**Background**

Electrical fitters hang cable trays, pipe clamps and brackets from 41 mm steel strut channel. The channel is often already on the wall or ceiling, with its ends closed off, when a fixing point is needed. We need an M8 channel nut: a nut that sits inside the channel, behind its lips, and takes the bolt of the fitting. The maker is a metal pressing shop.

**Goals**

- Goes in through the channel's open face anywhere along a run, and comes out the same way.
- Is tightened from the front with one spanner on an ordinary right-hand bolt. Nobody can reach the nut to hold it.
- Carries a working pull of 3.3 kN straight out of the channel.
- Carries a working load of 2.0 kN along the channel without slipping.
- Takes 15 N m on a dry, zinc-plated bolt without permanent bending or stripping.
- Weighs no more than 30 g, as fitters carry nuts by the hundred.

**Constraints**

- Volume: 2,000,000 a year.
- Channel: BS 6946 type, 41.3 mm wide, 2.5 mm thick, in depths of 41.3 and 21 mm. One nut must serve both.
- Channel interior: the mouth is 22.2 mm wide and the inside walls are 36.3 mm apart. The two lips turn in 7 mm from the front face, are 2.5 mm thick and stand 24.7 mm apart between centres.
- Bolt: M8 x 1.25, class 6g, to ISO 261 and ISO 965. It must still run in by hand after any finish on the nut.
- Environment: indoors, sometimes damp, against zinc-coated channel. Static load for years, with no upkeep beyond a torque check.
- Tooling: the shop's strip press gives 45 t and its largest press 100 t.

---

**1. What the channel and the bolt ask for**

The nut must be narrower than 22.2 mm to enter and long enough to bridge two lips whose outer faces are 27.2 mm apart. It therefore enters lengthwise and turns across the channel.

The highest load is the tightening, not the hanging load. With a nut factor of 0.2, 15 N m gives 15 / (0.2 x 0.008) = 9.4 kN of clamp force, against 3.3 kN of pull. I leave room for a heavy hand and work to 17 N m, or 10.6 kN.

**2. One loose piece, without a spring**

A spring behind the nut would hold it against the lips before the bolt arrives. It would have to push off the channel's floor, and the two channel depths would need two springs. It would also add a joining step to two million nuts. A bolt already started in the thread can hold and steer the nut, so I use one plain piece. The price is that the fitter cannot leave an empty nut waiting in a vertical run.

**3. An outline that turns once and then stops**

A plain rectangle 19.5 mm wide can turn between the walls only if it is shorter than about 30.6 mm. It would then never stop, and would spin with the bolt.

I make the nut 35 mm long and treat its corners in two diagonal pairs:

- **Turning corners.** An R19 arc starts at the centre line of each end. With the R0.8 corner rounding, these corners sweep 35.4 mm, which leaves 0.9 mm between the walls. An R25 arc would sweep about 36.5 mm and jam.
- **Stop corners.** These stay nearly square, with R0.8. They measure 39.5 mm across the diagonal and cannot pass. They meet the walls 4.5 degrees beyond square, and the walls then hold the nut against the thread's friction.

Seen from the bolt's side with the length horizontal, the turning corners are upper left and lower right. That suits a clockwise bolt. A mirrored nut would be stopped before it lay across the lips.

The bar is 19.5 mm wide, and 20 mm over the bulges at the groove ends. That leaves 2.2 mm in the mouth.

**4. Thickness, between bending and mass**

The nut is a short beam on the two lips, weakest beside the hole, where 19.5 - 8 = 11.5 mm of width remains. Its section modulus there is 11.5 x 6² / 6 = 69 mm³. Each half of the thread's load acts about 2.3 mm from the axis, so the arm to a lip is 12.35 - 2.3 = 10.05 mm.

| Thickness | Stress at 15 N m | Mass |
|---|---|---|
| 5 mm | 4,690 x 10.05 / 47.9 = 984 MPa | lighter |
| 6 mm | 4,690 x 10.05 / 69 = 683 MPa | about 27 g |
| 8 mm | lower | about 37 g |

At 5 mm the stress passes the 850 MPa or so at which the hardened steel of section 5 yields, and at 8 mm the nut breaks the mass limit. I choose 6 mm. In the shallow channel there is 21 - 2.5 - 7 = 11.5 mm behind the lips, so the nut can turn there with 5.5 mm left for the bolt's end.

**5. Steel that is soft in the press and hard in the channel**

Plain S235 yields at 235 MPa, far below 683 MPa. I use 16MnCr5, a case-hardening steel. It is pressed annealed, then hardened to a thin hard skin over a core of 32 to 36 HRC, which should yield at about 850 MPa. At 17 N m the core sees 775 MPa. The hard skin also lets the teeth mark the softer channel.

**6. Grooves that hold the lips, teeth that stop the slip**

A flat face would leave only friction to keep the lips from spreading. Two grooves, 24.7 mm between centres, take the lips instead. Each is 1.7 mm deep, 2.5 mm wide at the floor and 4 mm between its rims. That gives a lip 0.75 mm of play on each side.

The play is needed because the nut stops 4.5 degrees past square, which swings the groove ends by 9.75 x sin 4.5° = 0.77 mm, slightly more than there is. A 3.5 mm groove would set the lips on the rims much sooner. The face also rolls down by 0.3 mm over the 1.5 mm before each rim, to lead the lips in.

Smooth contact at a friction of 0.15 would hold 0.15 x 9.4 = 1.4 kN at the nut. I do not count on friction under the fitting, whose finish I cannot choose, to make up the 2.0 kN asked. So each groove has eight teeth, four from each wall in turn, at a 5.2 mm pitch along a wall. Each tooth falls from 1.4 mm high at its own rim toward a point under the other, so the two sets bite opposite edges of the lip. A lip centred in its groove first touches them 0.56 mm below the nut's face, when it is already between the rims.

**7. Making two million**

Milling the grooves and teeth at even 20 s a nut would take 11,000 machine hours a year. Pressing forms them in one stroke, and asks for sloping walls, no undercuts and modest depth. The grooves go 0.28 of the way through.

1. **Pierce** a 6.1 mm hole in 19.5 x 6 mm flat bar. The hole is wider than the bar is thick, and 6.7 mm of metal stands on each side.
2. **Shave** it to 6.8 mm, which cleans off the torn lower part of the hole before tapping.
3. **Part off** the shaped ends. The strip stages need an estimated 29 t, within the 45 t press.
4. **Coin** grooves, teeth and hole chamfers. This needs an estimated 65 t, so it has its own tool on the 100 t press. The blank starts at about 33.2 mm, as the displaced metal lengthens it. Some also swells the sides by 0.25 mm at the groove ends, and the tool leaves room for that.
5. **Tap** M8 x 1.25, 6H, right through while the steel is soft. The 0.3 mm chamfers lead in the tap and the bolt.
6. **Case harden** and temper.
7. **Tumble.** The teeth end 0.3 mm below the face, which spares them most knocks from other nuts.
8. **Zinc plate** in barrels, bake against hydrogen, and passivate. A 6 µm coat takes 4 x 6 = 24 µm of the 28 µm allowance on a 6g bolt.
9. **Gauge** the thread, and try samples in a length of channel.

Nothing is bought in except bar. The bolt comes with the fitting.

**8. Fitting on site**

1. Put the bolt through the fitting and start it a turn or two in the nut, teeth toward the fitting.
2. Pass the nut lengthwise through the mouth and slide it to its place.
3. Turn the bolt clockwise until the nut stops.
4. Check that both lips lie in the grooves, then tighten.

To remove it, slacken the bolt, push it in, turn back a quarter turn and lift the nut out.

**9. Check against the brief**

| Target | Verdict |
|---|---|
| In and out through the open face | Met: 20 mm in a 22.2 mm mouth |
| One spanner, right-hand bolt | Met in shape: turns with 0.9 mm to spare, stops at 94.5 degrees. That thread friction always drags the nut round is to be tested |
| Both channel depths | Met: 6 mm nut in 11.5 mm |
| 3.3 kN pull | Met for the pull alone: 240 MPa, against about 850 MPa. Not shown on top of the 9.4 kN clamp: 803 MPa if half of the 3.3 kN adds to it, 923 MPa if all does, which is past yield. The share must be worked out from the stiffness of bolt, nut and lips, then tested. If it brings the nut to yield, the bar must be thicker |
| 2.0 kN slip | To be tested: smooth friction at the nut gives 1.4 kN, and the teeth must add the rest |
| 15 N m, dry bolt | Met: 683 MPa in bending, against about 850 MPa; thread shear 10,600 / (π x 7.2 x 5.4 / 2) = 174 MPa even at 17 N m, against about 0.58 x 850 = 490 MPa |
| 30 g | Met: about 27 g |
| Bolt runs in by hand after plating | Not shown at the small end of 6H: the tapping limit must rise as below, then be tested |
| Damp indoor use | To be tested |
| 2,000,000 a year within the presses | To be tested; 29 t and 65 t are estimates |

These weak spots stay open:

- An oiled bolt clamps harder. At a nut factor of 0.16, 17 N m gives 967 MPa, and the surface beside the hole yields locally. The buyer must say whether oiled bolts will be used. They would need a limit of 12 N m, which gives the same 9.4 kN.
- At the stop, the groove ends use up all the play. The lips touch the rims there, and not every tooth bites fully. The stop must come nearer square, as a wider groove alone would free the lips but leave the bite uneven.
- The last tooth in each groove runs out through the side, so only about half of it is there. If the slip test fails, a shorter pitch must bring it inside.
- The bolt's own zinc uses the same 28 µm allowance, so a nut at the small end of 6H can bind. Tapping must stay toward the large end, with a pitch diameter at least 24 µm above the low limit, and the coat needs control.
- Baking guards the hard skin against hydrogen cracking, but a sustained-load test is still needed.

design.py (build123d, millimetres) builds the pieces and their assembly, and ends with product, the parts list, where each made piece names the folder of its shop programs. Its other words: bodies: what moves as one, the first standing still; order: each copy with the way it comes from, and how far; stands: false if it is held, hung or bolted down; mounted: what a wall, door or bench holds; part_of: the larger machine; yearly: how many are made in a year; spec: the ratings, loads, sizes and flows of such a product; tools: tool points with their payload.

FILE: design.py
from math import asin, degrees

from build123d import *


# Body. Mates with strut 41.3 x 2.5: it passes the 22.2 mouth and turns between walls 36.3 apart.
LENGTH = 35
WIDTH = 19.5
THICKNESS = 6
TURN_R = 19  # the two turning corners, which start at the centre line and clear the channel's walls
CORNER_R = 0.8
EDGE_R = 0.4

# Coined grooves. They take the strut's inturned lips, 2.5 thick and 24.7 between centres.
GROOVE_CENTRES = 24.7
GROOVE_MOUTH = 4  # room for a lip with the nut at its stop, 4.5 degrees past square
GROOVE_FLOOR = 2.5
GROOVE_DEPTH = 1.7
ROLL_WIDTH = 1.5  # the face rolls down toward each rim
ROLL_DEPTH = 0.3
BULGE = 0.25
BULGE_R = 18

# Teeth. They grow from the two walls in turn, and fall to a point across the floor.
TEETH_PER_WALL = 4
TOOTH_PITCH = 5.2
TOOTH_BASE = 2.8
TOOTH_FLANK = 60  # degrees from the floor
FIRST_TOOTH_Y = -8.3

# Thread M8 x 1.25, ISO 965 class 6H.
THREAD_D = 8
THREAD_PITCH = 1.25
MOUTH_CHAMFER = 0.3  # on both faces

PULL_OUT = 3300
SLIP = 2000

FLOOR_Z = THICKNESS - GROOVE_DEPTH
RIM_HEIGHT = GROOVE_DEPTH - ROLL_DEPTH
GROOVE_PLACES = [(side * GROOVE_CENTRES / 2, 0, FLOOR_Z) for side in (1, -1)]
STANDING = (Align.CENTER, Align.CENTER, Align.MIN)


def ends():
    """Both ends in plan: two turning corners and two stop corners, each pair diagonally opposite."""
    with BuildSketch() as plan:
        Rectangle(LENGTH, 2 * TURN_R)
        fillet(plan.vertices().filter_by(lambda v: v.X * v.Y < 0), TURN_R)
    return plan.sketch


def body():
    """The nut's outer shape, without grooves and hole."""
    with BuildPart() as block:
        # Flat bar, swollen at the four groove ends
        Box(LENGTH, WIDTH, THICKNESS, align=STANDING)
        with Locations(*[Pos(0, side * WIDTH / 2, FLOOR_Z) * Rot(-side * 90, 0, 90) for side in (1, -1)]):
            with GridLocations(0, GROOVE_CENTRES, 1, 2):
                Sphere(BULGE_R, arc_size1=degrees(asin(1 - BULGE / BULGE_R)), align=STANDING)

        # Parted ends
        extrude(ends(), THICKNESS, mode=Mode.INTERSECT)

        # Rounded corners and edges
        end_faces = block.faces().filter_by(Axis.X) + block.faces().filter_by(GeomType.CYLINDER)
        fillet(end_faces.edges().filter_by(lambda e: abs(e.center().Y) > WIDTH / 2 - CORNER_R), CORNER_R)
        fillet(block.faces().filter_by(Plane.XY).edges(), EDGE_R)
    return block.part


def tooth():
    """A tooth of the +x wall: its root is under that rim, its point under the other."""
    with BuildPart() as wedge:
        with BuildSketch(Plane.YZ.offset(GROOVE_MOUTH / 2)) as root:
            Trapezoid(TOOTH_BASE, RIM_HEIGHT, TOOTH_FLANK, align=(Align.CENTER, Align.MIN))
        loft([root.sketch.face(), Vertex(-GROOVE_MOUTH / 2, 0, 0)])
    return wedge.part


def groove():
    """The room of one toothed groove, along Y, with its floor at z = 0."""
    with BuildPart() as room:
        with BuildSketch(Plane.XZ):
            with BuildLine():
                rim = (GROOVE_MOUTH / 2, RIM_HEIGHT)
                roll_x = GROOVE_MOUTH / 2 + ROLL_WIDTH
                Polyline((0, 0), (GROOVE_FLOOR / 2, 0), rim)
                TangentArc((roll_x, GROOVE_DEPTH), rim, tangent=(-1, 0))
                Polyline((roll_x, GROOVE_DEPTH), (roll_x, THICKNESS), (0, THICKNESS))
                mirror(about=Plane.YZ)
            make_face()
        extrude(amount=WIDTH / 2 + TOOTH_PITCH, both=True)
        with Locations(*[Pos(Y=FIRST_TOOTH_Y + n * TOOTH_PITCH / 2) * Rot(Z=180 * n) for n in range(2 * TEETH_PER_WALL)]):
            add(tooth(), mode=Mode.SUBTRACT)
    return room.part


def make_channel_nut():
    with BuildPart() as nut:
        add(body())
        with Locations(*GROOVE_PLACES):
            add(groove(), mode=Mode.SUBTRACT)
        Hole(THREAD_D / 2)
        chamfer(nut.edges(Select.LAST).filter_by(GeomType.CIRCLE), MOUTH_CHAMFER)
    return nut.part


if __name__ == "__main__":
    assembly = Compound(children=[
        Location((0, 0, 0)) * make_channel_nut(),  # Channel nut-1
    ])

product = {
    "name": "Plain strut channel nut M8",
    "yearly": 2000000,
    "part_of": "41 mm strut channel support",
    "pieces": {
        "Channel nut": {
            "folder": "channel_nut", "material": "case-hardening steel 16MnCr5", "finish": "zinc steel",
            "threads": [{"male": False, "d": THREAD_D, "pitch": THREAD_PITCH, "from": [0, 0, THICKNESS], "to": [0, 0, 0]}],
        },
    },
    "bodies": {"nut": ["Channel nut-1"]},
    "order": [{"put": ["Channel nut-1"]}],
    "stands": False,  # in use it is bolted up against the channel's lips
    "mounted": ["Channel nut-1"],  # the channel holds it only at the two grooves
    "spec": {
        "size": [LENGTH, WIDTH + 2 * BULGE, THICKNESS],
        "grams": 27,
        "mates": [["Channel nut-1", "strut nut"], ["Channel nut-1", f"M{THREAD_D}"]],
        "swap": {"pull": [0, 0, 1], "grip": "Channel nut-1", "release": "slacken the bolt, then a quarter turn back",
                 "live": False, "tools": True},
        "loads": [
            {"on": "Channel nut-1", "newtons": PULL_OUT, "way": [0, 0, 1], "at": [0, 0, THICKNESS / 2]},
            {"on": "Channel nut-1", "newtons": SLIP, "way": [0, 1, 0], "at": [0, 0, THICKNESS / 2]},
        ],
    },
}
